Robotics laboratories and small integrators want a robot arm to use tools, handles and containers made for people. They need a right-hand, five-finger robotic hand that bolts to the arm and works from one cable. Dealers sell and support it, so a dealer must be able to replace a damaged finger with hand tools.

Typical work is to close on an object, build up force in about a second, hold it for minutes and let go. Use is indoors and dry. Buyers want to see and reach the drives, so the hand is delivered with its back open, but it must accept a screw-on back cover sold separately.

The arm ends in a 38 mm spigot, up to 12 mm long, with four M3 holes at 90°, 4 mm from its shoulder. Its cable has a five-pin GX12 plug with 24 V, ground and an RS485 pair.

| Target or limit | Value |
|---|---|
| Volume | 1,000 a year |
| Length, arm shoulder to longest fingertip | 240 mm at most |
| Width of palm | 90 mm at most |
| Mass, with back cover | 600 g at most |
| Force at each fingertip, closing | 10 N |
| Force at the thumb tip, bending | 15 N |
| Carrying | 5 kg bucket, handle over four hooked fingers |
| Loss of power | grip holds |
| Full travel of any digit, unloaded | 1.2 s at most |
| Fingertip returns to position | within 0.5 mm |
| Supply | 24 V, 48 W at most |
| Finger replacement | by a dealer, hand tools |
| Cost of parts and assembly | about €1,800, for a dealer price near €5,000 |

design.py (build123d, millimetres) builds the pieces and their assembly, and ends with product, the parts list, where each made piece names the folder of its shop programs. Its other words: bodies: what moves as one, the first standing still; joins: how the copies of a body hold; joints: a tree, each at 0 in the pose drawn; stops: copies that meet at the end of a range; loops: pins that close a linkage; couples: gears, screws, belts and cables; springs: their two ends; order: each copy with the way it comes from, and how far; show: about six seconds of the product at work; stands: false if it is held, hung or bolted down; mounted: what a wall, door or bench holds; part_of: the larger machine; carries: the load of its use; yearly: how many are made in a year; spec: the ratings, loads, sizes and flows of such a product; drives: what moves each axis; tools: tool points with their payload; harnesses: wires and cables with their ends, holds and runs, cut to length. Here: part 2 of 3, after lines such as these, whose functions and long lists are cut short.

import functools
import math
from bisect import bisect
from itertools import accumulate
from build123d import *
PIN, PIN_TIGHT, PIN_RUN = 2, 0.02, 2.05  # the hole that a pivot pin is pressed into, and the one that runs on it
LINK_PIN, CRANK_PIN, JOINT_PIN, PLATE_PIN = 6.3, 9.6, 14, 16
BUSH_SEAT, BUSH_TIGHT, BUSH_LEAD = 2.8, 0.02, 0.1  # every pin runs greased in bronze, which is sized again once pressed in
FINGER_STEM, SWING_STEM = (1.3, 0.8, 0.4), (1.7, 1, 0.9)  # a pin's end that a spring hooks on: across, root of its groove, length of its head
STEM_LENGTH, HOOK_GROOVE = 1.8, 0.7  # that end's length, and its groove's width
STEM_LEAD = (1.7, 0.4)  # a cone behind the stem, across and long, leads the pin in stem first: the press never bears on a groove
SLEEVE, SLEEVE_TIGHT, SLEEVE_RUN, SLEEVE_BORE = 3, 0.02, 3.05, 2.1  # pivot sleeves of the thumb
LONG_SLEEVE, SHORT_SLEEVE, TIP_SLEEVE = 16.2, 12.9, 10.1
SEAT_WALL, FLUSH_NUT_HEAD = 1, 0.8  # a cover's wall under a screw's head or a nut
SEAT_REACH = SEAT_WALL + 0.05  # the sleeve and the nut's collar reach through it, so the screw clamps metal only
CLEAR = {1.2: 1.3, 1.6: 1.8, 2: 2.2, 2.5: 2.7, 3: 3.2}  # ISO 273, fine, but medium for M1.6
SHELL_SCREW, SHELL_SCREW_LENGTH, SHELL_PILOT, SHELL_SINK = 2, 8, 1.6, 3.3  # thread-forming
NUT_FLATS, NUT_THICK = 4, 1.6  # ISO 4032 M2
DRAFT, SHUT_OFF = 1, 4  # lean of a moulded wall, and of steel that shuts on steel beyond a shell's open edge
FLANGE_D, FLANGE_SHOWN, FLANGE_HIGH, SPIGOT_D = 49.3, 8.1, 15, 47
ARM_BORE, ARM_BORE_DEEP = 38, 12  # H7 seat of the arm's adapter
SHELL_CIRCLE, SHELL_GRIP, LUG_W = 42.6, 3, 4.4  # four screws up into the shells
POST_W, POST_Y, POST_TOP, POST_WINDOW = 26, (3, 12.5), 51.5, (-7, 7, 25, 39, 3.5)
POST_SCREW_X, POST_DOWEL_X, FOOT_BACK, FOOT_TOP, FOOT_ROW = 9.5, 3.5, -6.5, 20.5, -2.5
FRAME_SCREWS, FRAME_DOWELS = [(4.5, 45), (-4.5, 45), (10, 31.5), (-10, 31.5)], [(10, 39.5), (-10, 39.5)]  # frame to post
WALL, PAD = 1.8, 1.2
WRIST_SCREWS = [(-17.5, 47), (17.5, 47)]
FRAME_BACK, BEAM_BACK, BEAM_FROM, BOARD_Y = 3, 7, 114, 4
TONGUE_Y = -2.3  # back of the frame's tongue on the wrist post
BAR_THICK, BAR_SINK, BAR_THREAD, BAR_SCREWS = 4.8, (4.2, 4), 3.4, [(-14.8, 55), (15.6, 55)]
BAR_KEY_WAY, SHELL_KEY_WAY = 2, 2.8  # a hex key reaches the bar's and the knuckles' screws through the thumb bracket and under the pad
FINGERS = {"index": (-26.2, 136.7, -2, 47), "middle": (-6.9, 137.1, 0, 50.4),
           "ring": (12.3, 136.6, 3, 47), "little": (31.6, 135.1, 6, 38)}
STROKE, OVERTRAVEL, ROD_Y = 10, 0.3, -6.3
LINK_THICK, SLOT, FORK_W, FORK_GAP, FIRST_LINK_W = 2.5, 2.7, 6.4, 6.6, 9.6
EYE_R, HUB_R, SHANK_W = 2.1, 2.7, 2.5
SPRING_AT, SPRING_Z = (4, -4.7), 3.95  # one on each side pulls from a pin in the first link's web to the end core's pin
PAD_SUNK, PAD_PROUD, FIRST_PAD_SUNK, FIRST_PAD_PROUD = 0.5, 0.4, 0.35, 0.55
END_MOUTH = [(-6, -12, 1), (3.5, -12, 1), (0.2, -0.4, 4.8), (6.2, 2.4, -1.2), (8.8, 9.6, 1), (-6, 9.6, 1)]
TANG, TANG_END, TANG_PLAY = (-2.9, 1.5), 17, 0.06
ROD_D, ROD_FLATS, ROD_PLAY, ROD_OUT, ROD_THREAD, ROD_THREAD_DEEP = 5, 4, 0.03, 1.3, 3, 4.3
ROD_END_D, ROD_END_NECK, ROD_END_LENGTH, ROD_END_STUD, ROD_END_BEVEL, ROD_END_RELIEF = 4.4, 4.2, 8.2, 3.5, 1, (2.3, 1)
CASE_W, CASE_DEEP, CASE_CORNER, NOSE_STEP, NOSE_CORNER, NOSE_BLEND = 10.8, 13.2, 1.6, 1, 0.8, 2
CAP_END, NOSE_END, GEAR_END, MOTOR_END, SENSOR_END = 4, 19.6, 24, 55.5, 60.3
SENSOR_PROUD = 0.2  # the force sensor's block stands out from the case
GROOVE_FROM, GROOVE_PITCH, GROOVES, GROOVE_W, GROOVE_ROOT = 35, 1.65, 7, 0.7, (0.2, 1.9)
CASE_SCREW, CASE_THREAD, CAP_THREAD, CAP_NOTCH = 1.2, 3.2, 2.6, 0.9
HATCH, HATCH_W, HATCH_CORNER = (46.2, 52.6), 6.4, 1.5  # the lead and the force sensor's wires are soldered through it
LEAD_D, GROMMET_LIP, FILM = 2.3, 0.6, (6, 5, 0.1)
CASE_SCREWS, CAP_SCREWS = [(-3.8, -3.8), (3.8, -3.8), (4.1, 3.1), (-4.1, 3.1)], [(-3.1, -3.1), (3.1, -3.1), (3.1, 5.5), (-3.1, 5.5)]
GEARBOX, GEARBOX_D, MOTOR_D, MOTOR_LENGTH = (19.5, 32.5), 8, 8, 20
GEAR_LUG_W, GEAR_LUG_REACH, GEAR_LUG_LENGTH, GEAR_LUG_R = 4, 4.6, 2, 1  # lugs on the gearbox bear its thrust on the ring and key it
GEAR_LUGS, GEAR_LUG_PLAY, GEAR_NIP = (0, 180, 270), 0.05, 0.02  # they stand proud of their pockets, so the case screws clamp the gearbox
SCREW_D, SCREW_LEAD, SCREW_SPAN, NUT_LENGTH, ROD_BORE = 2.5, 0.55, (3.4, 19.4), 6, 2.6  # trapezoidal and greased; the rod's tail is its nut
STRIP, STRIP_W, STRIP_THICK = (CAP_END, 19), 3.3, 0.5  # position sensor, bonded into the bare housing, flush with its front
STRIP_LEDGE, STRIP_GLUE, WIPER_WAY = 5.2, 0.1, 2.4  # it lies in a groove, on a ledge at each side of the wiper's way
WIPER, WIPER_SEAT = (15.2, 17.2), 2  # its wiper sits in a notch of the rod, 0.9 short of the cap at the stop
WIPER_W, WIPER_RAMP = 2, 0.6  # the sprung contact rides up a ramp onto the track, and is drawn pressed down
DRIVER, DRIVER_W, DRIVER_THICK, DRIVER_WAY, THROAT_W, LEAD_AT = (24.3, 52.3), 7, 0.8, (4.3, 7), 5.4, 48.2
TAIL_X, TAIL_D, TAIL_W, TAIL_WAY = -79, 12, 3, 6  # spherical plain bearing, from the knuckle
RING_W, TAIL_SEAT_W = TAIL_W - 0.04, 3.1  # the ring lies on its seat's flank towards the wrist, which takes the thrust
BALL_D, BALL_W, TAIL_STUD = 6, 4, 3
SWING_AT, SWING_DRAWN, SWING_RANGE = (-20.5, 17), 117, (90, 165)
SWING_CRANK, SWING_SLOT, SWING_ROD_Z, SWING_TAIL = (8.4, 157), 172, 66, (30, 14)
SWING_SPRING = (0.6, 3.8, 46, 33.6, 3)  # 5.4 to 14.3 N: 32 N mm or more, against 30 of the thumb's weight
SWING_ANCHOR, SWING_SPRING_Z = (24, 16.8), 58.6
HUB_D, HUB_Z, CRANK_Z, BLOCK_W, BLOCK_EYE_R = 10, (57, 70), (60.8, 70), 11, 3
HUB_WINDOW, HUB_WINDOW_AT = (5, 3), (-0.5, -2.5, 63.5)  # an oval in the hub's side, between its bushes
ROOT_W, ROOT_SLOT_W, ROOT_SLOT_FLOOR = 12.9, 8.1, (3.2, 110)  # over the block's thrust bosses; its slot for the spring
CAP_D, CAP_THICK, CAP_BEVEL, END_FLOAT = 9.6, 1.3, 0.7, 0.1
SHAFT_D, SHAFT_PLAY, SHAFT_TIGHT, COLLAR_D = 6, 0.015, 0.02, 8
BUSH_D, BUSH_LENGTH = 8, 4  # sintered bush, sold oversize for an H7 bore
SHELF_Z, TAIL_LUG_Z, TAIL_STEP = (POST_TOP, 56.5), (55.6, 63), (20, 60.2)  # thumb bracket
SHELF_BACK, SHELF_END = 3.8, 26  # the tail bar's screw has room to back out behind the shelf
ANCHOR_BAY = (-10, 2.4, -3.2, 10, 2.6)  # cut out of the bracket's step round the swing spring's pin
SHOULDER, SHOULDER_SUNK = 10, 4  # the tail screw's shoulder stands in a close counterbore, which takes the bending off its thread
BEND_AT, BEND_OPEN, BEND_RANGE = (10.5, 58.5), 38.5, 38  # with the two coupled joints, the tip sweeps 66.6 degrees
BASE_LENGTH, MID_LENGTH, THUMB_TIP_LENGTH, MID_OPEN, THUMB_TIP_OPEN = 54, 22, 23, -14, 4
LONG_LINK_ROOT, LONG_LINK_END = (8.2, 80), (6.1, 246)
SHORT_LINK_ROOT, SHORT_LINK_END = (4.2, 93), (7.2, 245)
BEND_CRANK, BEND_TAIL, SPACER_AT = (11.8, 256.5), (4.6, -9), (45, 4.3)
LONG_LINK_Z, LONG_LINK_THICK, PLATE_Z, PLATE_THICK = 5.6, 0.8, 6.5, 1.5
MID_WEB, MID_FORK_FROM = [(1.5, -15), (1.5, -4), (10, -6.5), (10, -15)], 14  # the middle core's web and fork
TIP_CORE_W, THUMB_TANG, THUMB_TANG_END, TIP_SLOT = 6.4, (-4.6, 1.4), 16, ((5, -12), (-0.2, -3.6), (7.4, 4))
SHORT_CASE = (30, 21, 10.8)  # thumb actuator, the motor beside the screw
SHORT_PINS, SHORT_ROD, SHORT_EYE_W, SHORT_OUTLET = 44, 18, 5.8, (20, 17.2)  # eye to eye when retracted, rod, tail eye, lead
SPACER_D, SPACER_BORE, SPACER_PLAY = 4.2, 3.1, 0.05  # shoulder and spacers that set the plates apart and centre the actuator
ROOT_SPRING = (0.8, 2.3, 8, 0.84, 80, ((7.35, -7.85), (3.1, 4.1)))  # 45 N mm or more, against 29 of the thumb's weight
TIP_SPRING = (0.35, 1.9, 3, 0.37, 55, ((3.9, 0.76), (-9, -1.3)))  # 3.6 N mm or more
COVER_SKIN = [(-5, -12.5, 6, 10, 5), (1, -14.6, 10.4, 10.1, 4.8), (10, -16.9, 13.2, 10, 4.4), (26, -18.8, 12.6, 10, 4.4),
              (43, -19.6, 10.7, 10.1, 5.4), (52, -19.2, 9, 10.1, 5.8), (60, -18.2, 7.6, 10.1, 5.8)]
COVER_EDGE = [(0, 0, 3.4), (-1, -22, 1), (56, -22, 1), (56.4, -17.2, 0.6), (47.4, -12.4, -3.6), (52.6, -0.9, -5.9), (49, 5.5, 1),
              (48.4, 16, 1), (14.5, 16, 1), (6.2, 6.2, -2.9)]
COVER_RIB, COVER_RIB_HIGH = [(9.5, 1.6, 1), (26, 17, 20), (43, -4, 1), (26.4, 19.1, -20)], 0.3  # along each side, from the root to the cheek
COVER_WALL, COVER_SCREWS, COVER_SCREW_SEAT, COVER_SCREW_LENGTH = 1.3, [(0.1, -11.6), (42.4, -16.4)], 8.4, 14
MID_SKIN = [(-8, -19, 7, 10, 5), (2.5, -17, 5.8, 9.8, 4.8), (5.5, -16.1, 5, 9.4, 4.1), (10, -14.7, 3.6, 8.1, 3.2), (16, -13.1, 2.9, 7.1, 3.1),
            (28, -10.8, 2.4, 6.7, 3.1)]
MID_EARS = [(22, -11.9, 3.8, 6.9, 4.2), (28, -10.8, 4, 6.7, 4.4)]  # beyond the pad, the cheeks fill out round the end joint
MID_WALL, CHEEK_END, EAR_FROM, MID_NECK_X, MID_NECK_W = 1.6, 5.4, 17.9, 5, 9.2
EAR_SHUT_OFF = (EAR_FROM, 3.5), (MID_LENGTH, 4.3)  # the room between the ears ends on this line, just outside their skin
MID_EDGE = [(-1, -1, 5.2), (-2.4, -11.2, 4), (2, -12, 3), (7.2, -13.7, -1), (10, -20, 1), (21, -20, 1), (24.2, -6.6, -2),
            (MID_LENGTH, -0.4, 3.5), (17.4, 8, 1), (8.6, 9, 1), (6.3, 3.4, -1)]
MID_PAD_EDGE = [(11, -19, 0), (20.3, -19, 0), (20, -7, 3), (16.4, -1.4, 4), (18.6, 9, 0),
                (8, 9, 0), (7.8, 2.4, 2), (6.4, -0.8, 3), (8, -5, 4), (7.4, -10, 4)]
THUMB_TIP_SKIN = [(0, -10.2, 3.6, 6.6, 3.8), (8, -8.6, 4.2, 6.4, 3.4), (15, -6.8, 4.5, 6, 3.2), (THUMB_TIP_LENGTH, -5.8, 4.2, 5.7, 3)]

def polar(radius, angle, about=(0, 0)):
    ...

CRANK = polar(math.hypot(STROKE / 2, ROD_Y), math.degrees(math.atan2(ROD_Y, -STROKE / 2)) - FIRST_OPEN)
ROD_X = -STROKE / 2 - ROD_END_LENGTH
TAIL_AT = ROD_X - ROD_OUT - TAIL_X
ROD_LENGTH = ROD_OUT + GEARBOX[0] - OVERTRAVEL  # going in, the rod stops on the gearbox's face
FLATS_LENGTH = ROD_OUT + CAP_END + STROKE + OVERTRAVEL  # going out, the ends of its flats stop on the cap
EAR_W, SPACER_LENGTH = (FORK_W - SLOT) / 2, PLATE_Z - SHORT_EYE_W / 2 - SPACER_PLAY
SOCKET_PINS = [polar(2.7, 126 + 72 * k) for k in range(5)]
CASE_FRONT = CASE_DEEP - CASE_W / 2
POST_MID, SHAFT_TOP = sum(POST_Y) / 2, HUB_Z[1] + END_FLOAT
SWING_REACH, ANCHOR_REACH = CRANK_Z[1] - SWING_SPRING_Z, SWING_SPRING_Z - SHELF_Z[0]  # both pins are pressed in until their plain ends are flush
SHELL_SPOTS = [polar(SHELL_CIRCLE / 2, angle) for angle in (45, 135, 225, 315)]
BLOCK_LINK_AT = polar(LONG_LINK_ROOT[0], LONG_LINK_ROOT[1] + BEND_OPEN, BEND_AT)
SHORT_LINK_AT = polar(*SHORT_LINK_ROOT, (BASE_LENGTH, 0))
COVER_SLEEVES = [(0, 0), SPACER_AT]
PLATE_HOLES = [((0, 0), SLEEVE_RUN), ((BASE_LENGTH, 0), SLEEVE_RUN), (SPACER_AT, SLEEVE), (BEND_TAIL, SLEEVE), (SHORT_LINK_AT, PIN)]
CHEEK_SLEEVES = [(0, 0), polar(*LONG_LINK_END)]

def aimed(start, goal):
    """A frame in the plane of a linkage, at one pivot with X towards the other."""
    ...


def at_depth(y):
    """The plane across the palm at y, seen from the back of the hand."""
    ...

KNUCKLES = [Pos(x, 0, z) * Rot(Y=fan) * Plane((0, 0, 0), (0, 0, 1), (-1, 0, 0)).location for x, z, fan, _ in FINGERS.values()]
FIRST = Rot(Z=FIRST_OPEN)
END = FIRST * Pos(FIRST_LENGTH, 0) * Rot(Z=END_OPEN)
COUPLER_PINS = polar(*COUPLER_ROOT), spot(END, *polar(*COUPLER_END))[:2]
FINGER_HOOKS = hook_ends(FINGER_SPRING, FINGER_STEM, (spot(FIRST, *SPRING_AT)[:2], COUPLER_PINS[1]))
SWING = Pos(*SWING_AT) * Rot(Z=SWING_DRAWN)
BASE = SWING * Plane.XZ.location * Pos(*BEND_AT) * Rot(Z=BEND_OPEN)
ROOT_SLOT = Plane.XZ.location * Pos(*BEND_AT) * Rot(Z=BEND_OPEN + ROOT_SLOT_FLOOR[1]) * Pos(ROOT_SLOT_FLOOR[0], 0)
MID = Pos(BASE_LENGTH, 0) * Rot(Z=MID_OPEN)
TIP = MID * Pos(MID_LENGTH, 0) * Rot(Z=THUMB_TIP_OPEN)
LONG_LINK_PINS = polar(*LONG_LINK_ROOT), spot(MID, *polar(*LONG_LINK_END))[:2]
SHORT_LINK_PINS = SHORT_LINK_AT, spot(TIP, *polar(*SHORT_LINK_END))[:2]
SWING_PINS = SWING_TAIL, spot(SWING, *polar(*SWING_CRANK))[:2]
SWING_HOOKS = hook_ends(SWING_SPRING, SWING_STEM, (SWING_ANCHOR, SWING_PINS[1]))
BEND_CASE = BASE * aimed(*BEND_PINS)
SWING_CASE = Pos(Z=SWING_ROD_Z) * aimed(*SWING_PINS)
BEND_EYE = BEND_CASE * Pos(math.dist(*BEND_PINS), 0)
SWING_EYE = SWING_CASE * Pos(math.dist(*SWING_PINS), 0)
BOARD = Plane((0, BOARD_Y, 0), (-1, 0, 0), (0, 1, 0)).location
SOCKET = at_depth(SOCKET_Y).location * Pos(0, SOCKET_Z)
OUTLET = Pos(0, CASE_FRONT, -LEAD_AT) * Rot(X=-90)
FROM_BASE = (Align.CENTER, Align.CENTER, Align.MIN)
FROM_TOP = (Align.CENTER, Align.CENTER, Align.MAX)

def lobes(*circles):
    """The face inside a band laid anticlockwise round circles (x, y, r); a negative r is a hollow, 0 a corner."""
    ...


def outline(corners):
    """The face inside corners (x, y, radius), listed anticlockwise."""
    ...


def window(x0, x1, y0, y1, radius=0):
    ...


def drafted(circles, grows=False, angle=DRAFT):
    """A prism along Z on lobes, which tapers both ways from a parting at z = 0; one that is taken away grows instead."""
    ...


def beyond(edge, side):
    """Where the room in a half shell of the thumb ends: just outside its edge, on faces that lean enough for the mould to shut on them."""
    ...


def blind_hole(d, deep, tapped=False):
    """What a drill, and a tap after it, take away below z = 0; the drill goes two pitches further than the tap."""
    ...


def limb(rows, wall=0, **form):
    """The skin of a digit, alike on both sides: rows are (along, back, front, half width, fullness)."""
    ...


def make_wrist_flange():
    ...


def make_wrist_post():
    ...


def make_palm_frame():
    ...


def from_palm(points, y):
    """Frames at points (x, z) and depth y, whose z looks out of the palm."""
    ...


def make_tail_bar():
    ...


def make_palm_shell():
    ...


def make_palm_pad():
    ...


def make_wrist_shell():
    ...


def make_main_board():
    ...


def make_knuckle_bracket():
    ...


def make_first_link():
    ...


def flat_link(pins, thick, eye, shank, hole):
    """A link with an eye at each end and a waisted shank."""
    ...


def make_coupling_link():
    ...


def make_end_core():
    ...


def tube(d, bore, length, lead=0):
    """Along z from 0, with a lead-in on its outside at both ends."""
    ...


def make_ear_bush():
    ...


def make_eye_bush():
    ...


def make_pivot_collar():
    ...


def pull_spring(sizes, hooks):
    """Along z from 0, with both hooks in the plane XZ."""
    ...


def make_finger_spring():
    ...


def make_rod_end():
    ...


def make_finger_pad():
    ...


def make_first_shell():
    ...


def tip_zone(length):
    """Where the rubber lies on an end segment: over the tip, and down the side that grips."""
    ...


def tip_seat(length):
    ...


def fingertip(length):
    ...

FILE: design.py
def end_shell_outside(length):
    with BuildPart() as outside:
        add(limb([(2, -8.4, 6, 6.8, 3.4), (10, -7.2, 5.2, 5.8, 3.2), (length - 12, -5.5, 4.6, 5.45, 2.9)]))
        add(tip_zone(length), mode=Mode.SUBTRACT)
        add(tip_seat(length))
        add(drafted(END_MOUTH, grows=True), mode=Mode.SUBTRACT)
    return outside.part


def end_shell_room(length):
    back, front = TANG
    half = FORK_W / 2 + TANG_PLAY
    with BuildPart() as room:
        extrude(Plane.YZ.offset(TANG_END) * window(back - TANG_PLAY, front + TANG_PLAY, -half, half), -TANG_END, taper=-0.5)
        for x, w, h in ((TANG_END, 2.8, 2), (length - 7, 1.3, 0.9)):
            with BuildSketch(Plane.YZ.offset(x)):
                add(window(-0.6 - h, -0.6 + h, -w, w, 0.8))
        loft(ruled=True)
    return room.part


def end_shell(length):
    with BuildPart() as shell:
        add(end_shell_outside(length))
        add(end_shell_room(length), mode=Mode.SUBTRACT)
    return shell.part


def make_end_shell():
    return end_shell(FINGERS["index"][3])


def make_long_end_shell():
    return end_shell(FINGERS["middle"][3])


def make_short_end_shell():
    return end_shell(FINGERS["little"][3])


def make_fingertip():
    return fingertip(FINGERS["index"][3])


def make_long_fingertip():
    return fingertip(FINGERS["middle"][3])


def make_short_fingertip():
    return fingertip(FINGERS["little"][3])


# Thumb

def make_thumb_bracket():
    (low, high), (lug_low, lug_high) = SHELF_Z, TAIL_LUG_Z
    with BuildPart() as bracket:
        with BuildSketch(Plane.XY.offset(low)):
            add(lobes((-24, SHELF_BACK, 0), (13.5, SHELF_BACK, 0), (17, 5, -3), (26, 9, 1), (*SWING_TAIL, 2.8), (*SWING_ANCHOR, 2.2),
                      (16, 15.5, 4), (-10.5, 19.8, -4), (*SWING_AT, 5)))
        extrude(amount=lug_high - low)
        side = [(-30, low, 0), (SHELF_END, low, 0), (SHELF_END, lug_low, 0), (36, lug_low, 0), (36, lug_high, 0), (27, lug_high, 0),
                (27, TAIL_STEP[1], 0), (*TAIL_STEP, 0), (TAIL_STEP[0], high, 0), (-30, high, 0)]
        extrude(at_depth(0) * outline(side), -30, mode=Mode.INTERSECT)
        extrude(Pos(*SWING_ANCHOR, high) * window(*ANCHOR_BAY), lug_high - high, mode=Mode.SUBTRACT)
        with Locations(SWING_ANCHOR):
            Hole(PIN / 2, 100)
        with Locations(*from_palm(BAR_SCREWS, SHELF_BACK)):
            Hole(BAR_KEY_WAY / 2)
        with Locations(SWING_AT):
            Hole(SHAFT_D / 2, 100)
        with Locations((*SWING_TAIL, lug_high)):
            CounterBoreHole(2 / 2, SLEEVE / 2, SHOULDER_SUNK)
        with Locations((0, POST_MID, high)):
            with GridLocations(2 * POST_SCREW_X, 0, 2, 1):
                CounterSinkHole(CLEAR[3] / 2, 3.36, counter_sink_angle=90)  # ISO 10642 M3
            with GridLocations(2 * POST_DOWEL_X, 0, 2, 1):
                Hole(PIN / 2)
    return bracket.part


def make_swing_shaft():
    steps = (SHAFT_D + SHAFT_TIGHT, *SHELF_Z), (COLLAR_D, SHELF_Z[1], HUB_Z[0]), (SHAFT_D - SHAFT_PLAY, HUB_Z[0], SHAFT_TOP)
    with BuildPart() as shaft:
        for d, z0, z1 in steps:
            with Locations((0, 0, z0 - SHELF_Z[0])):
                Cylinder(d / 2, z1 - z0, align=FROM_BASE)
        rims = shaft.edges().filter_by(GeomType.CIRCLE).group_by(Axis.Z)
        chamfer(rims[0] + rims[-1], 0.3)
        with Locations((0, 0, SHAFT_TOP - SHELF_Z[0])):
            add(blind_hole(2, 5, tapped=True), mode=Mode.SUBTRACT)
    return shaft.part


def make_swing_cap():
    with BuildPart() as cap:
        Cylinder(CAP_D / 2, CAP_THICK, align=FROM_BASE)
        chamfer(cap.edges().group_by(Axis.Z)[-1], CAP_BEVEL)
        with Locations((0, 0, CAP_THICK)):
            CounterSinkHole(CLEAR[2] / 2, 2.24, counter_sink_angle=90)  # ISO 10642 M2
    return cap.part


def make_swing_block():
    (low, high), half = HUB_Z, BLOCK_W / 2
    crank = polar(*SWING_CRANK)
    with BuildPart() as block:
        with BuildSketch(Plane.XY.offset(low - 5)):
            add(lobes((0, 0, HUB_D / 2), (3, -half, 0), (16, -half, 0), (16, half, 0), (3, half, 0)))
        extrude(amount=high - low + 5)
        side = lobes((-HUB_D, low, 0), (5, low - 3.2, -3.2), (*BEND_AT, BLOCK_EYE_R), (*BLOCK_LINK_AT, BLOCK_EYE_R), (HUB_D / 2, high, 0), (-HUB_D, high, 0))
        extrude(Plane.XZ * side, 10, both=True, mode=Mode.INTERSECT)
        with Locations(Plane.XZ), Locations(BEND_AT):
            Cylinder(BLOCK_EYE_R, ROOT_W)
        extrude(ROOT_SLOT * window(-10, 0, -12, 12), ROOT_SLOT_W / 2, both=True, mode=Mode.SUBTRACT)
        extrude(Pos(Z=CRANK_Z[0]) * lobes((0, 0, EYE_R), (*crank, EYE_R)), CRANK_Z[1] - CRANK_Z[0])
        with Locations(Rot(Z=SWING_SLOT) * Pos(HUB_D / 2 + 5, 0, SWING_ROD_Z)):
            Box(10, 10, SLOT, mode=Mode.SUBTRACT)
        with Locations((0, 0, high)):
            Hole(BUSH_D / 2)
        with BuildSketch(Pos(HUB_WINDOW_AT) * Plane.XZ.location):
            SlotOverall(*HUB_WINDOW)
        extrude(amount=half, mode=Mode.SUBTRACT)
        with Locations((*crank, high)):
            Hole(PIN / 2)
        with Locations(Plane.XZ), Locations(BEND_AT, BLOCK_LINK_AT):  # both sleeves slide out, so that the thumb comes off whole
            Hole(SLEEVE_RUN / 2)
    return block.part


def make_thumb_plate():
    with BuildPart() as plate:
        extrude(lobes((0, 0, 3), (*BEND_TAIL, 2.8), (10.5, -16.6, -6), (28, -8, 3.8), (45, -7.5, -5), (BASE_LENGTH, 0, 2.8),
                      (*SHORT_LINK_AT, EYE_R), (49.6, 7.6, -2.6), (*SPACER_AT, 2.4), (39.5, 10, -4.2), (17, 3, 3.5), (9, 4.4, -3.6)), PLATE_THICK)
        extrude(lobes((14, -4.5, 3.5), (28, -3.5, 4.5), (35, 0.5, 3), (19, 0.5, 2.5)), PLATE_THICK, mode=Mode.SUBTRACT)
        for point, d in PLATE_HOLES:
            with Locations(point):
                Hole(d / 2)
    return plate.part


def make_long_thumb_link():
    return flat_link(LONG_LINK_PINS, LONG_LINK_THICK, 2.7, 3.6, SLEEVE_RUN)


def make_short_thumb_link():
    return flat_link(SHORT_LINK_PINS, LINK_THICK, EYE_R, SHANK_W, BUSH_SEAT)


def make_thumb_middle_core():
    crank, link = polar(*BEND_CRANK), polar(*LONG_LINK_END)
    with BuildPart() as core:
        extrude(lobes((0, 0, HUB_R), (*link, 2.5), (-5.9, -9.2, -1.6), (*crank, EYE_R), (8, -7, 3.5), (MID_LENGTH, 0, HUB_R),
                      (17.2, 1.4, -2.2), (5.6, 2.2, -3)), BLOCK_W / 2, both=True)
        slot = [(-10, -15), *MID_WEB, (30, -15), (30, 10), (-10, 10)]
        extrude(outline([(x, y, 0) for x, y in slot]), SLOT / 2, both=True, mode=Mode.SUBTRACT)
        extrude(window(MID_FORK_FROM, 30, -15, 10), FORK_GAP / 2, both=True, mode=Mode.SUBTRACT)
        for side in (1, -1):
            extrude(Pos(Z=side * MID_NECK_W / 2) * window(MID_NECK_X, 30, -15, 10), side * 2, mode=Mode.SUBTRACT)
        with Locations((0, 0), link, (MID_LENGTH, 0)):
            Hole(SLEEVE / 2)
        with Locations(crank):
            Hole(PIN / 2)
    return core.part


def tip_core_outline():
    back, front = THUMB_TANG
    return lobes((0, 0, HUB_R), (*polar(*SHORT_LINK_END), EYE_R), (6, back - 4, -4), (THUMB_TANG_END - 2, (back + front) / 2 + 0.5, 2),
                 (4.2, front + 3.9, -4))


def make_thumb_tip_core():
    with BuildPart() as core:
        extrude(tip_core_outline(), TIP_CORE_W / 2, both=True)
        extrude(outline([(-10, -12, 0), *[(x, y, 0) for x, y in TIP_SLOT], (-10, 4, 0)]), SLOT / 2, both=True, mode=Mode.SUBTRACT)
        Hole(SLEEVE_RUN / 2)
        with Locations(polar(*SHORT_LINK_END)):
            Hole(PIN / 2)
    return core.part


def screw_seats(points, length, side):
    """Through holes for the thumb's screws, with a hexagon for the nut on +Z and a round seat for the head on -Z."""
    with BuildPart() as seats:
        with Locations(*points):
            Cylinder(CLEAR[SLEEVE] / 2, 30)
        with BuildSketch(Plane.XY.offset(side * (length / 2 + SEAT_WALL))), Locations(*points):
            RegularPolygon(NUT_FLATS / 2 + 0.1, 6, major_radius=False) if side > 0 else Circle(2.15)
        extrude(amount=side * 4)
    return seats.part


def thumb_cover_outside(side):
    with BuildPart() as outside:
        add(limb(COVER_SKIN, -COVER_RIB_HIGH, side=side, count=18, spans=16))
        add(Pos(Z=-side) * drafted(COVER_RIB), mode=Mode.INTERSECT)
        add(limb(COVER_SKIN, side=side, count=18, spans=16))
        add(Pos(Z=-side) * drafted(COVER_EDGE), mode=Mode.INTERSECT)
        add(screw_seats(COVER_SLEEVES, LONG_SLEEVE, side), mode=Mode.SUBTRACT)
        if side < 0:
            with Locations(*[(x, y, -COVER_SCREW_SEAT) for x, y in COVER_SCREWS]):
                Cylinder(SHELL_SINK / 2, 3, align=FROM_TOP, mode=Mode.SUBTRACT)
                Cone(CLEAR[SHELL_SCREW] / 2 + 0.1, CLEAR[SHELL_SCREW] / 2 - 0.02, COVER_SCREW_SEAT + 0.5, align=FROM_BASE, mode=Mode.SUBTRACT)
    return outside.part


def thumb_cover_room(side):
    with BuildPart() as room:
        add(limb(COVER_SKIN, COVER_WALL, side=side, past=1, count=18, spans=16))
        split(bisect_by=Plane.XY.offset(side * LONG_SLEEVE / 2), keep=Keep.BOTTOM if side > 0 else Keep.TOP)
        with Locations(*[Pos(*point) * Rot(X=90 - 90 * side) for point in (*COVER_SLEEVES, BEND_TAIL)]):  # flat seats for the plate's eyes
            Cone(3.1, 2.95, LONG_SLEEVE / 2, align=FROM_BASE)
        with Locations(*[Pos(x, y, -side) * Rot(X=90 - 90 * side) for x, y in COVER_SCREWS]):
            Cone(1.95, 2.15, 10, align=FROM_BASE, mode=Mode.SUBTRACT)
            if side > 0:
                Cylinder(SHELL_PILOT / 2, COVER_SCREW_LENGTH - COVER_SCREW_SEAT + 2, align=FROM_BASE)
        add(beyond(COVER_EDGE, side), mode=Mode.INTERSECT)
    return room.part


def thumb_cover(side):
    with BuildPart() as cover:
        add(thumb_cover_outside(side))
        add(thumb_cover_room(side), mode=Mode.SUBTRACT)
    return cover.part


def make_thumb_front_cover():
    return thumb_cover(1)


def make_thumb_back_cover():
    return thumb_cover(-1)


def mid_pad_zone():
    with BuildPart() as zone:
        extrude(outline(MID_PAD_EDGE), 14, both=True)
    return zone.part


def mid_pad_seat():
    return limb(MID_SKIN, PAD_SUNK, past=1, count=16, spans=14)


def thumb_pad_outside():
    with BuildPart() as outside:
        add(limb(MID_SKIN, -PAD_PROUD, count=16, spans=14))
        add(mid_pad_zone(), mode=Mode.INTERSECT)
    return outside.part


def make_thumb_pad():
    with BuildPart() as pad:
        add(thumb_pad_outside())
        add(mid_pad_seat(), mode=Mode.SUBTRACT)
    return pad.part

def thumb_cheek_outside(side):
    with BuildPart() as outside:
        add(limb(MID_SKIN[:-1] + MID_EARS, side=side, count=16, spans=14))
        add(Pos(Z=-side) * drafted(MID_EDGE), mode=Mode.INTERSECT)
        add(mid_pad_zone() - mid_pad_seat(), mode=Mode.SUBTRACT)
        add(screw_seats(CHEEK_SLEEVES, LONG_SLEEVE, side), mode=Mode.SUBTRACT)
        add(screw_seats([(MID_LENGTH, 0)], TIP_SLEEVE, side), mode=Mode.SUBTRACT)
    return outside.part


def thumb_cheek_room(side):
    with BuildPart() as room:
        add(limb(MID_SKIN, MID_WALL, side=side, past=1, count=16, spans=14))
        extrude(Pos(Z=-2 * side) * window(EAR_FROM, 31, -5, 8), side * 9, taper=DRAFT)  # between the ears
        extrude(Pos(Z=-2 * side) * aimed(*EAR_SHUT_OFF) * window(-1, 20, 0, 8), side * 10, taper=-SHUT_OFF, mode=Mode.SUBTRACT)
        extrude(Pos(Z=side * TIP_SLEEVE / 2) * window(EAR_FROM - 1, 32, -20, 10), side * 4, taper=-DRAFT, mode=Mode.SUBTRACT)
        extrude(Pos(Z=-2 * side) * window(-11, CHEEK_END, -21, 10), side * 12, taper=DRAFT)  # over the plates
        split(bisect_by=Plane.XY.offset(side * LONG_SLEEVE / 2), keep=Keep.BOTTOM if side > 0 else Keep.TOP)
        add(beyond(MID_EDGE, side), mode=Mode.INTERSECT)
    return room.part


def thumb_cheek(side):
    with BuildPart() as cheek:
        add(thumb_cheek_outside(side))
        add(thumb_cheek_room(side), mode=Mode.SUBTRACT)
    return cheek.part


def make_thumb_front_cheek():
    return thumb_cheek(1)


def make_thumb_back_cheek():
    return thumb_cheek(-1)


def thumb_tip_outside():
    with BuildPart() as outside:
        add(limb(THUMB_TIP_SKIN, dome=4.6, count=22))
        extrude(lobes((-2, -13, 0), (0.8, -13, 0), (3, -6.6, -2), (0, -0.2, 4.5), (3.6, 8, 0), (-2, 8, 0)), 10, both=True, mode=Mode.SUBTRACT)
    return outside.part


def thumb_tip_room():
    with BuildPart() as room:
        extrude(tip_core_outline(), TIP_CORE_W / 2, both=True)
        split(bisect_by=Plane.YZ.offset(0.5))
    return room.part


def make_thumb_tip():
    with BuildPart() as tip:
        add(thumb_tip_outside())
        add(thumb_tip_room(), mode=Mode.SUBTRACT)
    return tip.part


def make_link_pin():
    return dowel(PIN + PIN_TIGHT, LINK_PIN)


def make_crank_pin():
    return dowel(PIN + PIN_TIGHT, CRANK_PIN)


def make_joint_pin():
    return dowel(PIN + PIN_TIGHT, JOINT_PIN)


def make_plate_pin():
    return dowel(PIN + PIN_TIGHT, PLATE_PIN)


def stem_end(reach, stem):
    """Where a pin ends whose groove lies at reach."""
    return reach + HOOK_GROOVE / 2 + stem[2]


def hook_pin(reach, stem, double=False):
    """Along z from its plain end, which the press bears on, to a groove for a spring's hook at reach.
    A double one has the same stem below z = 0, with a square shoulder for a hollow punch."""
    (d, root, _), (nose, lead), end, r = stem, STEM_LEAD, stem_end(reach, stem), (PIN + PIN_TIGHT) / 2
    shoulder = end - STEM_LENGTH
    with BuildPart() as pin:
        with BuildSketch(Plane.XZ):
            add(window(0, r, 0, shoulder))
            add(window(0, d / 2, shoulder, end))
            add(window(root / 2, r, reach - HOOK_GROOVE / 2, reach + HOOK_GROOVE / 2), mode=Mode.SUBTRACT)
            if double:
                mirror(about=Plane.XZ)
            Polygon((nose / 2, shoulder), (r, shoulder - lead), (r, shoulder), align=None, mode=Mode.SUBTRACT)
        revolve(axis=Axis.Z)
    return pin.part


def make_spring_pin():
    return hook_pin(SPRING_Z, FINGER_STEM, double=True)


def make_swing_pin():
    return hook_pin(SWING_REACH, SWING_STEM)


def make_anchor_pin():
    return hook_pin(ANCHOR_REACH, SWING_STEM)


def make_tail_pin():
    return dowel(SLEEVE + SLEEVE_TIGHT, PLATE_PIN)


def make_tail_spacer():
    return tube(SPACER_D, SPACER_BORE, SPACER_LENGTH)


def make_swing_spring():
    return pull_spring(SWING_SPRING, SWING_HOOKS)


def spring_legs(sizes):
    """Length and heading of a torsion spring's wire on its way into the coil and out of it; it winds clockwise."""
    _, radius, *_, tips = sizes
    return [(math.sqrt(x * x + y * y - radius ** 2), math.degrees(math.atan2(out * y, out * x) - out * math.asin(radius / math.hypot(x, y))))
            for (x, y), out in zip(tips, (-1, 1))]


def spring_turn(sizes):
    """The degrees that a torsion spring's wire winds through, and half the height between its legs."""
    coils, pitch = sizes[2:4]
    (_, come), (_, go) = spring_legs(sizes)
    turn = 360 * coils + (come - go) % 360
    return turn, turn / 720 * pitch


def torsion_spring(sizes):
    wire, radius, _, pitch, _, tips = sizes
    ((_, come), (_, go)), (_, half) = spring_legs(sizes), spring_turn(sizes)
    with BuildPart() as spring:
        with BuildLine() as legs:
            Line((*tips[1], -half), (*polar(radius, go + 90), -half))
            Line((*tips[0], half), (*polar(radius, come + 90), half))
        for leg in legs.edges():
            with BuildSketch(Plane(leg @ 0, z_dir=leg % 0)):
                Circle(wire / 2)
            extrude(amount=leg.length)
        with BuildSketch():
            Circle(radius + pitch / 2)
            Circle(radius - pitch / 2, mode=Mode.SUBTRACT)
        extrude(amount=half + pitch / 2, both=True)
    return spring.part


def make_root_spring():
    return torsion_spring(ROOT_SPRING)


def make_tip_spring():
    return torsion_spring(TIP_SPRING)


def sleeve(length, reach=SEAT_REACH):
    """length lies between the covers; reach goes on through the one under the screw's head."""
    with BuildPart() as part:
        with Locations((0, 0, -length / 2 - reach)):
            add(tube(SLEEVE + SLEEVE_TIGHT, SLEEVE_BORE, length + reach, 0.2))
    return part.part


def make_spacer_sleeve():
    with BuildPart() as spacer:
        add(sleeve(LONG_SLEEVE))
        Cylinder(SPACER_D / 2, 2 * PLATE_Z)
        Hole(SLEEVE_BORE / 2)
    return spacer.part


def make_long_sleeve():
    return sleeve(LONG_SLEEVE)


def make_short_sleeve():
    return sleeve(SHORT_SLEEVE, 0)


def make_tip_sleeve():
    return sleeve(TIP_SLEEVE)


def make_flush_nut():
    with BuildPart() as flush:
        with BuildSketch():
            RegularPolygon(NUT_FLATS / 2, 6, major_radius=False)
        extrude(amount=FLUSH_NUT_HEAD)
        Cylinder(SLEEVE / 2, SEAT_REACH, align=FROM_TOP)
        Hole(2 / 2)
    return flush.part


# Finger actuator: z along the rod from the front of the case, y to the driver board

def case_section(less=0, corner=CASE_CORNER):
    half = CASE_W / 2 - less
    return window(-half, half, -half, CASE_FRONT - less, corner)


def behind(depth):
    return Plane.XY.offset(-depth)


def rod_section(play=0):
    with BuildSketch() as flats:
        Circle(ROD_D / 2 - play)
        Rectangle(ROD_FLATS - 2 * play, ROD_D + 1, mode=Mode.INTERSECT)
    return flats.sketch


def case_room(bore):
    """The motor's bore, the slot for the driver board, and the throat between them."""
    half, (low, high) = DRIVER_W / 2 + 0.1, DRIVER_WAY
    with BuildSketch() as room:
        Circle(bore / 2)
        add(window(-THROAT_W / 2, THROAT_W / 2, 0, high))
        add(window(-half, half, low, high))
    return room.sketch


def nose_room(bore):
    """The rod's bore, the wiper's way, and the groove for the position sensor over it."""
    half = (STRIP_W + STRIP_GLUE) / 2
    with BuildSketch() as room:
        Circle(bore / 2)
        add(window(-WIPER_WAY / 2, WIPER_WAY / 2, 0, STRIP_LEDGE))
        add(window(-half, half, STRIP_LEDGE, STRIP_LEDGE + STRIP_THICK + STRIP_GLUE))
    return room.sketch


def gear_lugs(play=0):
    """The gearbox's lugs, or their pockets."""
    half = GEAR_LUG_W / 2 + play
    with BuildSketch() as lugs:
        for angle in GEAR_LUGS:
            add(Rot(Z=angle) * window(-half, GEAR_LUG_REACH + play, -half, half, GEAR_LUG_R))
    return lugs.sketch


def hatch(more=0):
    """The opening over the driver board's wire pads, from the lead."""
    half = HATCH_W / 2 + more
    return window(-half, half, HATCH[0] - LEAD_AT - more, HATCH[1] - LEAD_AT + more, HATCH_CORNER + more)


def make_front_cap():
    with BuildPart() as cap:
        extrude(case_section(NOSE_STEP, NOSE_CORNER), -CAP_END)
        extrude(rod_section(), -CAP_END, mode=Mode.SUBTRACT)
        with Locations(*CAP_SCREWS):
            Hole(CLEAR[CASE_SCREW] / 2)
        for x, y in CAP_SCREWS:  # a notch at each corner takes the screw's head
            extrude(Pos(x + math.copysign(1.7, x), y + math.copysign(1.7, y)) * window(-3, 3, -3, 3, 1.3), -CAP_NOTCH, mode=Mode.SUBTRACT)
    return cap.part


def make_gear_housing():
    with BuildPart() as housing:
        extrude(behind(CAP_END) * case_section(NOSE_STEP, NOSE_CORNER), CAP_END - NOSE_END)
        extrude(behind(NOSE_END) * case_section(-2), NOSE_END - GEAR_END)
        shoulder = housing.faces().filter_by(Axis.Z).sort_by(Axis.Z)[1]
        fillet(shoulder.inner_wires()[0].edges(), NOSE_BLEND)
        extrude(case_section(), -GEAR_END, mode=Mode.INTERSECT)
        extrude(nose_room(ROD_D), -GEAR_END, mode=Mode.SUBTRACT)
        with Locations(behind(GEARBOX[0])):
            Cylinder(GEARBOX_D / 2, GEAR_END, align=FROM_TOP, mode=Mode.SUBTRACT)
        extrude(behind(GEAR_END) * gear_lugs(GEAR_LUG_PLAY), GEAR_LUG_LENGTH + GEAR_LUG_PLAY, mode=Mode.SUBTRACT)
        with Locations(behind(CAP_END)), Locations(*CAP_SCREWS):
            add(blind_hole(CASE_SCREW, CAP_THREAD, tapped=True), mode=Mode.SUBTRACT)
        with Locations(behind(GEAR_END)), Locations(*CASE_SCREWS), Locations(Rot(X=180)):
            add(blind_hole(CASE_SCREW, CASE_THREAD, tapped=True), mode=Mode.SUBTRACT)
    return housing.part


def case_tube(start, end, bore):
    with BuildPart() as case:
        with BuildSketch(behind(start)):
            add(case_section())
            add(case_room(bore), mode=Mode.SUBTRACT)
            with Locations(*CASE_SCREWS):
                Circle(CLEAR[CASE_SCREW] / 2, mode=Mode.SUBTRACT)
        extrude(amount=start - end)
    return case.part


def make_gearbox_ring():
    return case_tube(GEAR_END, GEARBOX[1], GEARBOX_D)


def make_motor_housing():
    with BuildPart() as housing:
        add(case_tube(GEARBOX[1], MOTOR_END, MOTOR_D + 0.1))
        with BuildSketch(*[behind(GROOVE_FROM + k * GROOVE_PITCH) for k in range(GROOVES)]):
            add(case_section(-1))
            add(case_section(*GROOVE_ROOT), mode=Mode.SUBTRACT)
        extrude(amount=-GROOVE_W, mode=Mode.SUBTRACT)
        extrude(OUTLET * hatch(), -2, mode=Mode.SUBTRACT)
    return housing.part


def make_push_rod():
    with BuildPart() as rod:
        Cylinder(ROD_D / 2 - ROD_PLAY, ROD_LENGTH, align=FROM_TOP)
        chamfer(rod.edges().filter_by(GeomType.CIRCLE), 0.3)
        with GridLocations(ROD_FLATS - 2 * ROD_PLAY + ROD_D, 0, 2, 1):
            Box(ROD_D, ROD_D, FLATS_LENGTH, align=FROM_TOP, mode=Mode.SUBTRACT)
        extrude(behind(ROD_OUT + WIPER[0]) * window(-ROD_D, ROD_D, WIPER_SEAT, ROD_D), WIPER[0] - WIPER[1], mode=Mode.SUBTRACT)
        CounterBoreHole(SCREW_D / 2, ROD_BORE / 2, ROD_LENGTH - NUT_LENGTH)
        Hole(ROD_THREAD / 2, ROD_THREAD_DEEP)
    return rod.part


def grommet_outside():
    with BuildPart() as outside:
        extrude(hatch(), DRIVER_WAY[1] - CASE_FRONT)
        extrude(hatch(GROMMET_LIP), GROMMET_LIP)
    return outside.part


def grommet_hole():
    return stack((LEAD_D, -2, 2))


def make_lead_grommet():
    with BuildPart() as grommet:
        add(grommet_outside())
        add(grommet_hole(), mode=Mode.SUBTRACT)
    return grommet.part


def make_driver_board():
    with BuildPart() as board:
        extrude(window(0, DRIVER[1] - DRIVER[0], -DRIVER_W / 2, DRIVER_W / 2, 0.5), DRIVER_THICK)
    return board.part


# Bought parts

def stack(*steps):
    """Cylinders on the z axis: (diameter, from, to)."""
    with BuildPart() as part:
        for d, z0, z1 in steps:
            with Locations((0, 0, (z0 + z1) / 2)):
                Cylinder(d / 2, abs(z1 - z0))
    return part.part


def make_coreless_motor():
    return stack((MOTOR_D, -GEARBOX[1], -GEARBOX[1] - MOTOR_LENGTH))


def make_gearbox():
    with BuildPart() as gearbox:
        add(stack((GEARBOX_D - 0.02, -GEARBOX[0], -GEARBOX[1])))
        extrude(behind(GEAR_END + GEAR_NIP) * gear_lugs(), GEAR_LUG_LENGTH)
        add(stack((2.04, 0, -GEARBOX[0] - 8), (5.04, -GEARBOX[0] - 1.48, -GEARBOX[0] - 3.02)), mode=Mode.SUBTRACT)
    return gearbox.part


def make_lead_screw():
    return stack((SCREW_D, -SCREW_SPAN[0], -SCREW_SPAN[1]), (2, -SCREW_SPAN[1], -GEARBOX[0] - 7.5), (5, -GEARBOX[0] - 1.5, -GEARBOX[0] - 3))


def make_position_strip():
    with BuildPart() as strip:
        extrude(behind(STRIP[0]) * window(-STRIP_W / 2, STRIP_W / 2, STRIP_LEDGE, STRIP_LEDGE + STRIP_THICK), STRIP[0] - STRIP[1])
        extrude(behind(STRIP[1]) * window(-WIPER_WAY / 2 + 0.05, WIPER_WAY / 2 - 0.05, STRIP_LEDGE - 0.6, STRIP_LEDGE), 1)  # its terminals
    return strip.part


def make_position_wiper():
    with BuildPart() as wiper:
        extrude(behind(WIPER[0] + 0.03) * window(-WIPER_W / 2, WIPER_W / 2, WIPER_SEAT, STRIP_LEDGE), WIPER[0] - WIPER[1] + 0.06)
        chamfer(wiper.edges().filter_by(Axis.X).group_by(Axis.Y)[-1], WIPER_RAMP)
    return wiper.part


def make_insulating_film():
    with BuildPart() as film:
        with Locations((LEAD_AT - DRIVER[0], 0)):
            Box(*FILM, align=FROM_TOP)
    return film.part


def make_force_sensor():
    with BuildPart() as sensor:
        extrude(behind(MOTOR_END) * case_section(-SENSOR_PROUD, 1.2), MOTOR_END - SENSOR_END)
        add(stack((4, -SENSOR_END, -TAIL_AT + BALL_W / 2), (TAIL_STUD, -SENSOR_END, -TAIL_AT - BALL_W / 2)))
        with Locations(behind(MOTOR_END)), Locations(*CASE_SCREWS):
            Hole(CLEAR[CASE_SCREW] / 2)
        add(stack((2, -TAIL_AT - BALL_W / 2, -TAIL_AT + 3)), mode=Mode.SUBTRACT)
    return sensor.part


def make_tail_ball():
    with BuildPart() as ball:
        Sphere(BALL_D / 2)
        Box(TAIL_D, TAIL_D, BALL_W, mode=Mode.INTERSECT)
        Hole(TAIL_STUD / 2)
    return ball.part


def make_tail_ring():
    with BuildPart() as ring:
        Cylinder(TAIL_D / 2, RING_W)
        chamfer(ring.edges().filter_by(GeomType.CIRCLE), 0.2)
        Sphere(BALL_D / 2 + 0.02, mode=Mode.SUBTRACT)
    return ring.part


def thumb_actuator(roll):
    """From its tail eye along X; the motor lies on the side of +Y, turned about X by roll."""
    length, high, wide = SHORT_CASE
    front = SHORT_PINS - ROD_END_LENGTH - ROD_OUT
    with BuildPart() as case:
        extrude(Rot(X=roll) * Plane.YZ.offset(front).location * window(-wide / 2, high - wide / 2, -wide / 2, wide / 2, 3), 5 - length)
        extrude(Plane.YZ.offset(front) * window(-wide / 2, wide / 2, -wide / 2, wide / 2, 3), -length)
        extrude(lobes((0, 0, 2.7), (front - length + 1, -3, 0), (front - length + 1, 3, 0)), SHORT_EYE_W / 2, both=True)
        extrude(Rot(X=roll) * window(SHORT_OUTLET[0], front - 6, high - wide, SHORT_OUTLET[1] + 1.7, 0.3), 2.5, both=True)  # the lead's grip
        Hole(SLEEVE_RUN / 2)
        with Locations(Plane.YZ.offset(front)):
            Hole(ROD_D / 2 + 0.02, SHORT_ROD - ROD_OUT + OVERTRAVEL)
    return case.part


def make_thumb_actuator_rod():
    return stack((ROD_D, 0, -SHORT_ROD)) - stack((ROD_THREAD, 0, -ROD_THREAD_DEEP))


def make_socket():
    """GX12, its flange on the panel at z = 0."""
    with BuildPart() as shell:
        add(stack((12, -6, 7), (15, 0, 1.6)))
        chamfer(shell.edges().group_by(Axis.Z)[-1], 0.4)
        Hole(9.6 / 2)
        with Locations((0, 4.8, 2)):  # the key
            Box(1.6, 1.2, 4.5, align=FROM_BASE)
    return shell.part


def make_socket_insert():
    with BuildPart() as insert:
        add(stack((9.6, -6.5, 2)))
        with Locations(*SOCKET_PINS):
            Hole(0.5)
    return insert.part


def make_socket_pins():
    with BuildPart() as pins:
        with Locations(*[(x, y, -2.25) for x, y in SOCKET_PINS]):
            add(dowel(1, 15.5))
    return pins.part


def nut(d, flats, thick):
    with BuildPart() as part:
        with BuildSketch():
            RegularPolygon(flats / 2, 6, major_radius=False)
            Circle(d / 2, mode=Mode.SUBTRACT)
        extrude(amount=thick)
    return part.part


def dowel(d, length):
    with BuildPart() as pin:
        Cylinder(d / 2, length)
        chamfer(pin.edges().filter_by(GeomType.CIRCLE), 0.2)
    return pin.part


def screw(d, length, head_d, head_high, kind):
    """The shank points to -z from the face that bears on the work; a countersunk head lies below z = 0."""
    top = 0 if kind == "sunk" else head_high
    with BuildPart() as part:
        Cylinder(d / 2, length, align=FROM_TOP)
        chamfer(part.edges().group_by(Axis.Z)[0], 0.12 * d)
        if kind == "sunk":
            Cone(d / 2, head_d / 2, head_high, align=FROM_TOP)
        else:
            Cylinder(head_d / 2, head_high, align=FROM_BASE)
            fillet(part.edges().group_by(Axis.Z)[-1], head_high * (0.55 if kind == "pan" else 0.1))
        with BuildSketch(Plane.XY.offset(top)):
            if kind == "pan":
                Rectangle(0.5 * head_d, 0.13 * head_d)
                Rectangle(0.13 * head_d, 0.5 * head_d)
            else:
                RegularPolygon(0.36 * d, 6, major_radius=False)
        extrude(amount=-0.55 * head_high, mode=Mode.SUBTRACT)
    return part.part


def make_shoulder_screw():
    return screw(2, SHOULDER + 3.8, 5, 2, "cap") + stack((SLEEVE - 0.01, 0, -SHOULDER))


def make_swing_bush():
    with BuildPart() as bush:
        Cylinder(BUSH_D / 2, BUSH_LENGTH, align=FROM_BASE)
        Hole(SHAFT_D / 2)
        chamfer(bush.edges().filter_by(GeomType.CIRCLE), 0.2)
    return bush.part


FIRSTS, ENDS = [knuckle * FIRST for knuckle in KNUCKLES], [knuckle * END for knuckle in KNUCKLES]
CASES = [knuckle * Pos(ROD_X - ROD_OUT, ROD_Y) * Rot(Y=90) for knuckle in KNUCKLES]
DRIVERS = [case * Plane((0, DRIVER_WAY[0], -DRIVER[0]), (0, 0, -1), (0, 1, 0)).location for case in CASES]
BLOCK_LINK = BASE * Pos(*LONG_LINK_PINS[0])
LONG_SLEEVES = [BASE * Pos(*point) for point in COVER_SLEEVES] + [BASE * MID * Pos(*point) for point in CHEEK_SLEEVES]
LINK_PINS = [*(knuckle * Pos(*COUPLER_PINS[0]) for knuckle in KNUCKLES), BASE * Pos(*SHORT_LINK_PINS[1])]
SPRING_PINS = [knuckle * Pos(*COUPLER_PINS[1]) for knuckle in KNUCKLES]
ANCHORS = [first * Pos(*SPRING_AT) for first in FIRSTS]
FINGER_SPRINGS = [knuckle * aimed(*FINGER_HOOKS) * Pos(Z=z) * Plane.YZ.location for z in (SPRING_Z, -SPRING_Z) for knuckle in KNUCKLES]
ROD_ENDS = [*(knuckle * Pos(-STROKE / 2, ROD_Y) for knuckle in KNUCKLES), BEND_EYE, SWING_EYE]
EYES = [*SPRING_PINS, *LINK_PINS, BASE * Pos(*SHORT_LINK_AT), *ROD_ENDS]
POST_PINS = [Pos(side * POST_DOWEL_X, POST_MID, z) for z in (ARM_BORE_DEEP + LINK_PIN / 2 + 0.1, POST_TOP) for side in (1, -1)]
FLIP = Rot(X=180)
JOINT_SIDES = [place * side for place in FIRSTS + ENDS for side in (Location(), FLIP)]
FLUSH_NUTS = [*(place * Pos(Z=LONG_SLEEVE / 2 + SEAT_REACH) for place in LONG_SLEEVES), BASE * TIP * Pos(Z=TIP_SLEEVE / 2 + SEAT_REACH)]
SHELL_SCREWS = [Pos(x, y, FLANGE_HIGH - SHELL_GRIP) * FLIP for x, y in SHELL_SPOTS] + from_palm(WRIST_SCREWS, TONGUE_Y + SHELL_GRIP)

if __name__ == "__main__":
    wrist_flange, wrist_post, palm_frame, tail_bar = make_wrist_flange(), make_wrist_post(), make_palm_frame(), make_tail_bar()
    palm_shell, palm_pad, wrist_shell, main_board = make_palm_shell(), make_palm_pad(), make_wrist_shell(), make_main_board()
    knuckle_bracket, first_link, coupling_link, end_core = make_knuckle_bracket(), make_first_link(), make_coupling_link(), make_end_core()
    rod_end, first_shell, finger_pad, finger_spring = make_rod_end(), make_first_shell(), make_finger_pad(), make_finger_spring()
    end_shell_piece, long_end_shell, short_end_shell = make_end_shell(), make_long_end_shell(), make_short_end_shell()
    fingertip_piece, long_fingertip, short_fingertip = make_fingertip(), make_long_fingertip(), make_short_fingertip()
    front_cap, gear_housing, gearbox_ring, motor_housing = make_front_cap(), make_gear_housing(), make_gearbox_ring(), make_motor_housing()
    push_rod, driver_board, lead_grommet = make_push_rod(), make_driver_board(), make_lead_grommet()
    thumb_bracket, swing_shaft, swing_cap, swing_block = make_thumb_bracket(), make_swing_shaft(), make_swing_cap(), make_swing_block()
    thumb_plate, long_thumb_link, short_thumb_link = make_thumb_plate(), make_long_thumb_link(), make_short_thumb_link()
    thumb_middle_core, thumb_tip_core = make_thumb_middle_core(), make_thumb_tip_core()
    long_sleeve, short_sleeve, tip_sleeve = make_long_sleeve(), make_short_sleeve(), make_tip_sleeve()
    thumb_front_cover, thumb_back_cover = make_thumb_front_cover(), make_thumb_back_cover()
    thumb_front_cheek, thumb_back_cheek = make_thumb_front_cheek(), make_thumb_back_cheek()
    thumb_pad, thumb_tip = make_thumb_pad(), make_thumb_tip()
    motor, gearbox, lead_screw, force_sensor = make_coreless_motor(), make_gearbox(), make_lead_screw(), make_force_sensor()
    strip, wiper, film = make_position_strip(), make_position_wiper(), make_insulating_film()
    tail_ball, tail_ring = make_tail_ball(), make_tail_ring()
    bend_actuator, swing_actuator, thumb_actuator_rod = thumb_actuator(0), thumb_actuator(90), make_thumb_actuator_rod()
    socket, socket_insert, socket_pins, socket_nut = make_socket(), make_socket_insert(), make_socket_pins(), nut(12, 14, 2)
    swing_bush, shoulder_screw = make_swing_bush(), make_shoulder_screw()
    ear_bush, eye_bush, pivot_collar = make_ear_bush(), make_eye_bush(), make_pivot_collar()
    spring_pin, swing_pin, anchor_pin, tail_pin = make_spring_pin(), make_swing_pin(), make_anchor_pin(), make_tail_pin()
    spacer_sleeve, tail_spacer, foot_screw = make_spacer_sleeve(), make_tail_spacer(), screw(3, 8, 6.72, 1.86, "sunk")
    swing_spring, root_spring, tip_spring = make_swing_spring(), make_root_spring(), make_tip_spring()
    link_pin, crank_pin, joint_pin, plate_pin = make_link_pin(), make_crank_pin(), make_joint_pin(), make_plate_pin()
    post_screw, frame_screw, bracket_screw = screw(3, 10, 6.72, 1.86, "sunk"), screw(3, 12, 5.5, 3, "cap"), screw(2.5, 6, 4.5, 2.5, "cap")
    bar_screw, palm_screw, board_screw = screw(2, 8, 3.8, 2, "cap"), screw(2, 6, 3.8, 2, "cap"), screw(1.6, 4, 3.2, 1.3, "pan")
    shell_screw, cover_screw = (screw(SHELL_SCREW, length, 3.1, 1.2, "pan") for length in (SHELL_SCREW_LENGTH, COVER_SCREW_LENGTH))
    cap_screw = screw(2, 5, 4.48, 1.24, "sunk")
    case_screw, nose_screw, tail_screw = screw(CASE_SCREW, 39, 2.2, 0.8, "pan"), screw(CASE_SCREW, 5, 2.2, 0.8, "pan"), screw(2, 4, 4, 1.6, "pan")
    long_pivot_screw, short_pivot_screw, link_screw = (screw(2, length, 4, 0.6, "cap") for length in (19, 13, 15))
    flush_nut, link_nut = make_flush_nut(), nut(2, NUT_FLATS, NUT_THICK)
    assembly = Compound(children=[
        Location() * wrist_flange,  # Wrist flange-1
        Location() * wrist_post,  # Wrist post-1
        Location() * palm_frame,  # Palm frame-1
        Location() * tail_bar,  # Tail bar-1
        Location() * palm_shell,  # Palm shell-1
        Location() * palm_pad,  # Palm pad-1
        Location() * wrist_shell,  # Wrist shell-1
        BOARD * main_board,  # Main board-1
        SOCKET * socket,  # Socket-1
        SOCKET * socket_insert,  # Socket insert-1
        SOCKET * socket_pins,  # Socket pins-1
        SOCKET * Pos(Z=-WALL - 2) * socket_nut,  # Socket nut-1
        *[knuckle * knuckle_bracket for knuckle in KNUCKLES],  # Knuckle bracket
        *[place * first_link for place in FIRSTS],  # First link
        *[place * first_shell for place in FIRSTS],  # First shell
        *[place * finger_pad for place in FIRSTS],  # Finger pad
        *[knuckle * aimed(*COUPLER_PINS) * Pos(Z=-LINK_THICK / 2) * coupling_link for knuckle in KNUCKLES],  # Coupling link
        *[place * end_core for place in ENDS],  # End core
        *[place * finger_spring for place in FINGER_SPRINGS],  # Finger spring
        *[place * end_shell_piece for place in ENDS[::2]],  # End shell
        ENDS[1] * long_end_shell,  # Long end shell-1
        ENDS[3] * short_end_shell,  # Short end shell-1
        *[place * fingertip_piece for place in ENDS[::2]],  # Fingertip
        ENDS[1] * long_fingertip,  # Long fingertip-1
        ENDS[3] * short_fingertip,  # Short fingertip-1
        *[place * rod_end for place in ROD_ENDS],  # Rod end
        *[place * Pos(Z=SLOT / 2) * ear_bush for place in JOINT_SIDES],  # Ear bush
        *[place * Pos(Z=-LINK_THICK / 2) * eye_bush for place in EYES],  # Eye bush
        *[place * pivot_collar for place in JOINT_SIDES],  # Pivot collar
        *[place * spring_pin for place in SPRING_PINS + ANCHORS],  # Spring pin
        *[place * joint_pin for place in FIRSTS + ENDS],  # Joint pin
        *[place * crank_pin for place in [*(first * Pos(*CRANK) for first in FIRSTS), BEND_EYE]],  # Crank pin
        *[place * link_pin for place in LINK_PINS + POST_PINS + from_palm(FRAME_DOWELS, FRAME_BACK)],  # Link pin

        *[case * front_cap for case in CASES],  # Front cap
        *[case * gear_housing for case in CASES],  # Gear housing
        *[case * gearbox_ring for case in CASES],  # Gearbox ring
        *[case * motor_housing for case in CASES],  # Motor housing
        *[case * Pos(Z=ROD_OUT) * push_rod for case in CASES],  # Push rod
        *[place * driver_board for place in DRIVERS],  # Driver board
        *[place * film for place in DRIVERS],  # Insulating film
        *[case * OUTLET * lead_grommet for case in CASES],  # Lead grommet
        *[case * motor for case in CASES],  # Coreless motor
        *[case * gearbox for case in CASES],  # Planetary gearbox
        *[case * lead_screw for case in CASES],  # Lead screw
        *[case * strip for case in CASES],  # Position strip
        *[case * wiper for case in CASES],  # Position wiper
        *[case * force_sensor for case in CASES],  # Force sensor
        *[case * Pos(Z=-TAIL_AT) * tail_ball for case in CASES],  # Tail ball
        *[case * Pos(Z=-TAIL_AT) * tail_ring for case in CASES],  # Tail ring
        *[case * Pos(Z=-TAIL_AT - BALL_W / 2) * FLIP * tail_screw for case in CASES],  # Tail screw
        *[case * Pos(x, y, -SENSOR_END) * FLIP * case_screw for case in CASES for x, y in CASE_SCREWS],  # Case screw
        *[case * Pos(x, y, -CAP_NOTCH) * nose_screw for case in CASES for x, y in CAP_SCREWS],  # Nose screw
        Location() * thumb_bracket,  # Thumb bracket-1
        Pos(*SWING_AT, SHELF_Z[0]) * swing_shaft,  # Swing shaft-1
        Pos(*SWING_AT, SHAFT_TOP) * swing_cap,  # Swing cap-1
        Pos(*SWING_AT, SHAFT_TOP + CAP_THICK) * cap_screw,  # Cap screw-1
        *[Pos(*SWING_AT, z) * swing_bush for z in (HUB_Z[0], HUB_Z[1] - BUSH_LENGTH)],  # Swing bush
        SWING * swing_block,  # Swing block-1
        BEND_CASE * bend_actuator,  # Bend actuator-1
        SWING_CASE * swing_actuator,  # Swing actuator-1
        BEND_EYE * Pos(-ROD_END_LENGTH, 0) * Rot(Y=90) * thumb_actuator_rod,  # Bend rod-1
        SWING_EYE * Pos(-ROD_END_LENGTH, 0) * Rot(Y=90) * thumb_actuator_rod,  # Swing rod-1
        Pos(*SWING_TAIL, TAIL_LUG_Z[1] - SHOULDER_SUNK + SHOULDER) * shoulder_screw,  # Shoulder screw-1
        Pos(*SWING_PINS[1], CRANK_Z[1]) * FLIP * swing_pin,  # Swing pin-1
        Pos(*SWING_ANCHOR, SHELF_Z[0]) * anchor_pin,  # Anchor pin-1
        aimed(*SWING_HOOKS) * Pos(Z=SWING_SPRING_Z) * Plane.YZ.location * swing_spring,  # Swing spring-1
        BASE * root_spring,  # Root spring-1
        BASE * TIP * tip_spring,  # Tip spring-1
        *[BASE * Pos(Z=z) * thumb_plate for z in (PLATE_Z, -PLATE_Z - PLATE_THICK)],  # Thumb plate
        *[BASE * aimed(*LONG_LINK_PINS) * Pos(Z=z) * long_thumb_link for z in (LONG_LINK_Z, -LONG_LINK_Z - LONG_LINK_THICK)],  # Long thumb link
        BASE * aimed(*SHORT_LINK_PINS) * Pos(Z=-LINK_THICK / 2) * short_thumb_link,  # Short thumb link-1
        BASE * Pos(*SHORT_LINK_AT) * plate_pin,  # Plate pin-1
        BASE * thumb_front_cover,  # Thumb front cover-1
        BASE * thumb_back_cover,  # Thumb back cover-1
        BASE * MID * thumb_middle_core,  # Thumb middle core-1
        BASE * MID * thumb_front_cheek,  # Thumb front cheek-1
        BASE * MID * thumb_back_cheek,  # Thumb back cheek-1
        BASE * MID * thumb_pad,  # Thumb pad-1
        BASE * TIP * thumb_tip_core,  # Thumb tip core-1
        BASE * TIP * thumb_tip,  # Thumb tip-1
        *[place * long_sleeve for place in (LONG_SLEEVES[0], *LONG_SLEEVES[2:])],  # Long sleeve
        LONG_SLEEVES[1] * spacer_sleeve,  # Spacer sleeve-1
        BEND_CASE * tail_pin,  # Tail pin-1
        *[BEND_CASE * Pos(Z=z) * tail_spacer for z in (PLATE_Z - SPACER_LENGTH, -PLATE_Z)],  # Tail spacer
        BLOCK_LINK * short_sleeve,  # Short sleeve-1
        BASE * TIP * tip_sleeve,  # Tip sleeve-1
        *[BASE * Pos(x, y, -COVER_SCREW_SEAT) * FLIP * cover_screw for x, y in COVER_SCREWS],  # Cover screw
        *[place * Pos(Z=-LONG_SLEEVE / 2 - SEAT_REACH) * FLIP * long_pivot_screw for place in LONG_SLEEVES],  # Long pivot screw
        BASE * TIP * Pos(Z=-TIP_SLEEVE / 2 - SEAT_REACH) * FLIP * short_pivot_screw,  # Short pivot screw-1
        BLOCK_LINK * Pos(Z=-SHORT_SLEEVE / 2) * FLIP * link_screw,  # Link screw-1
        *[place * flush_nut for place in FLUSH_NUTS],  # Flush nut
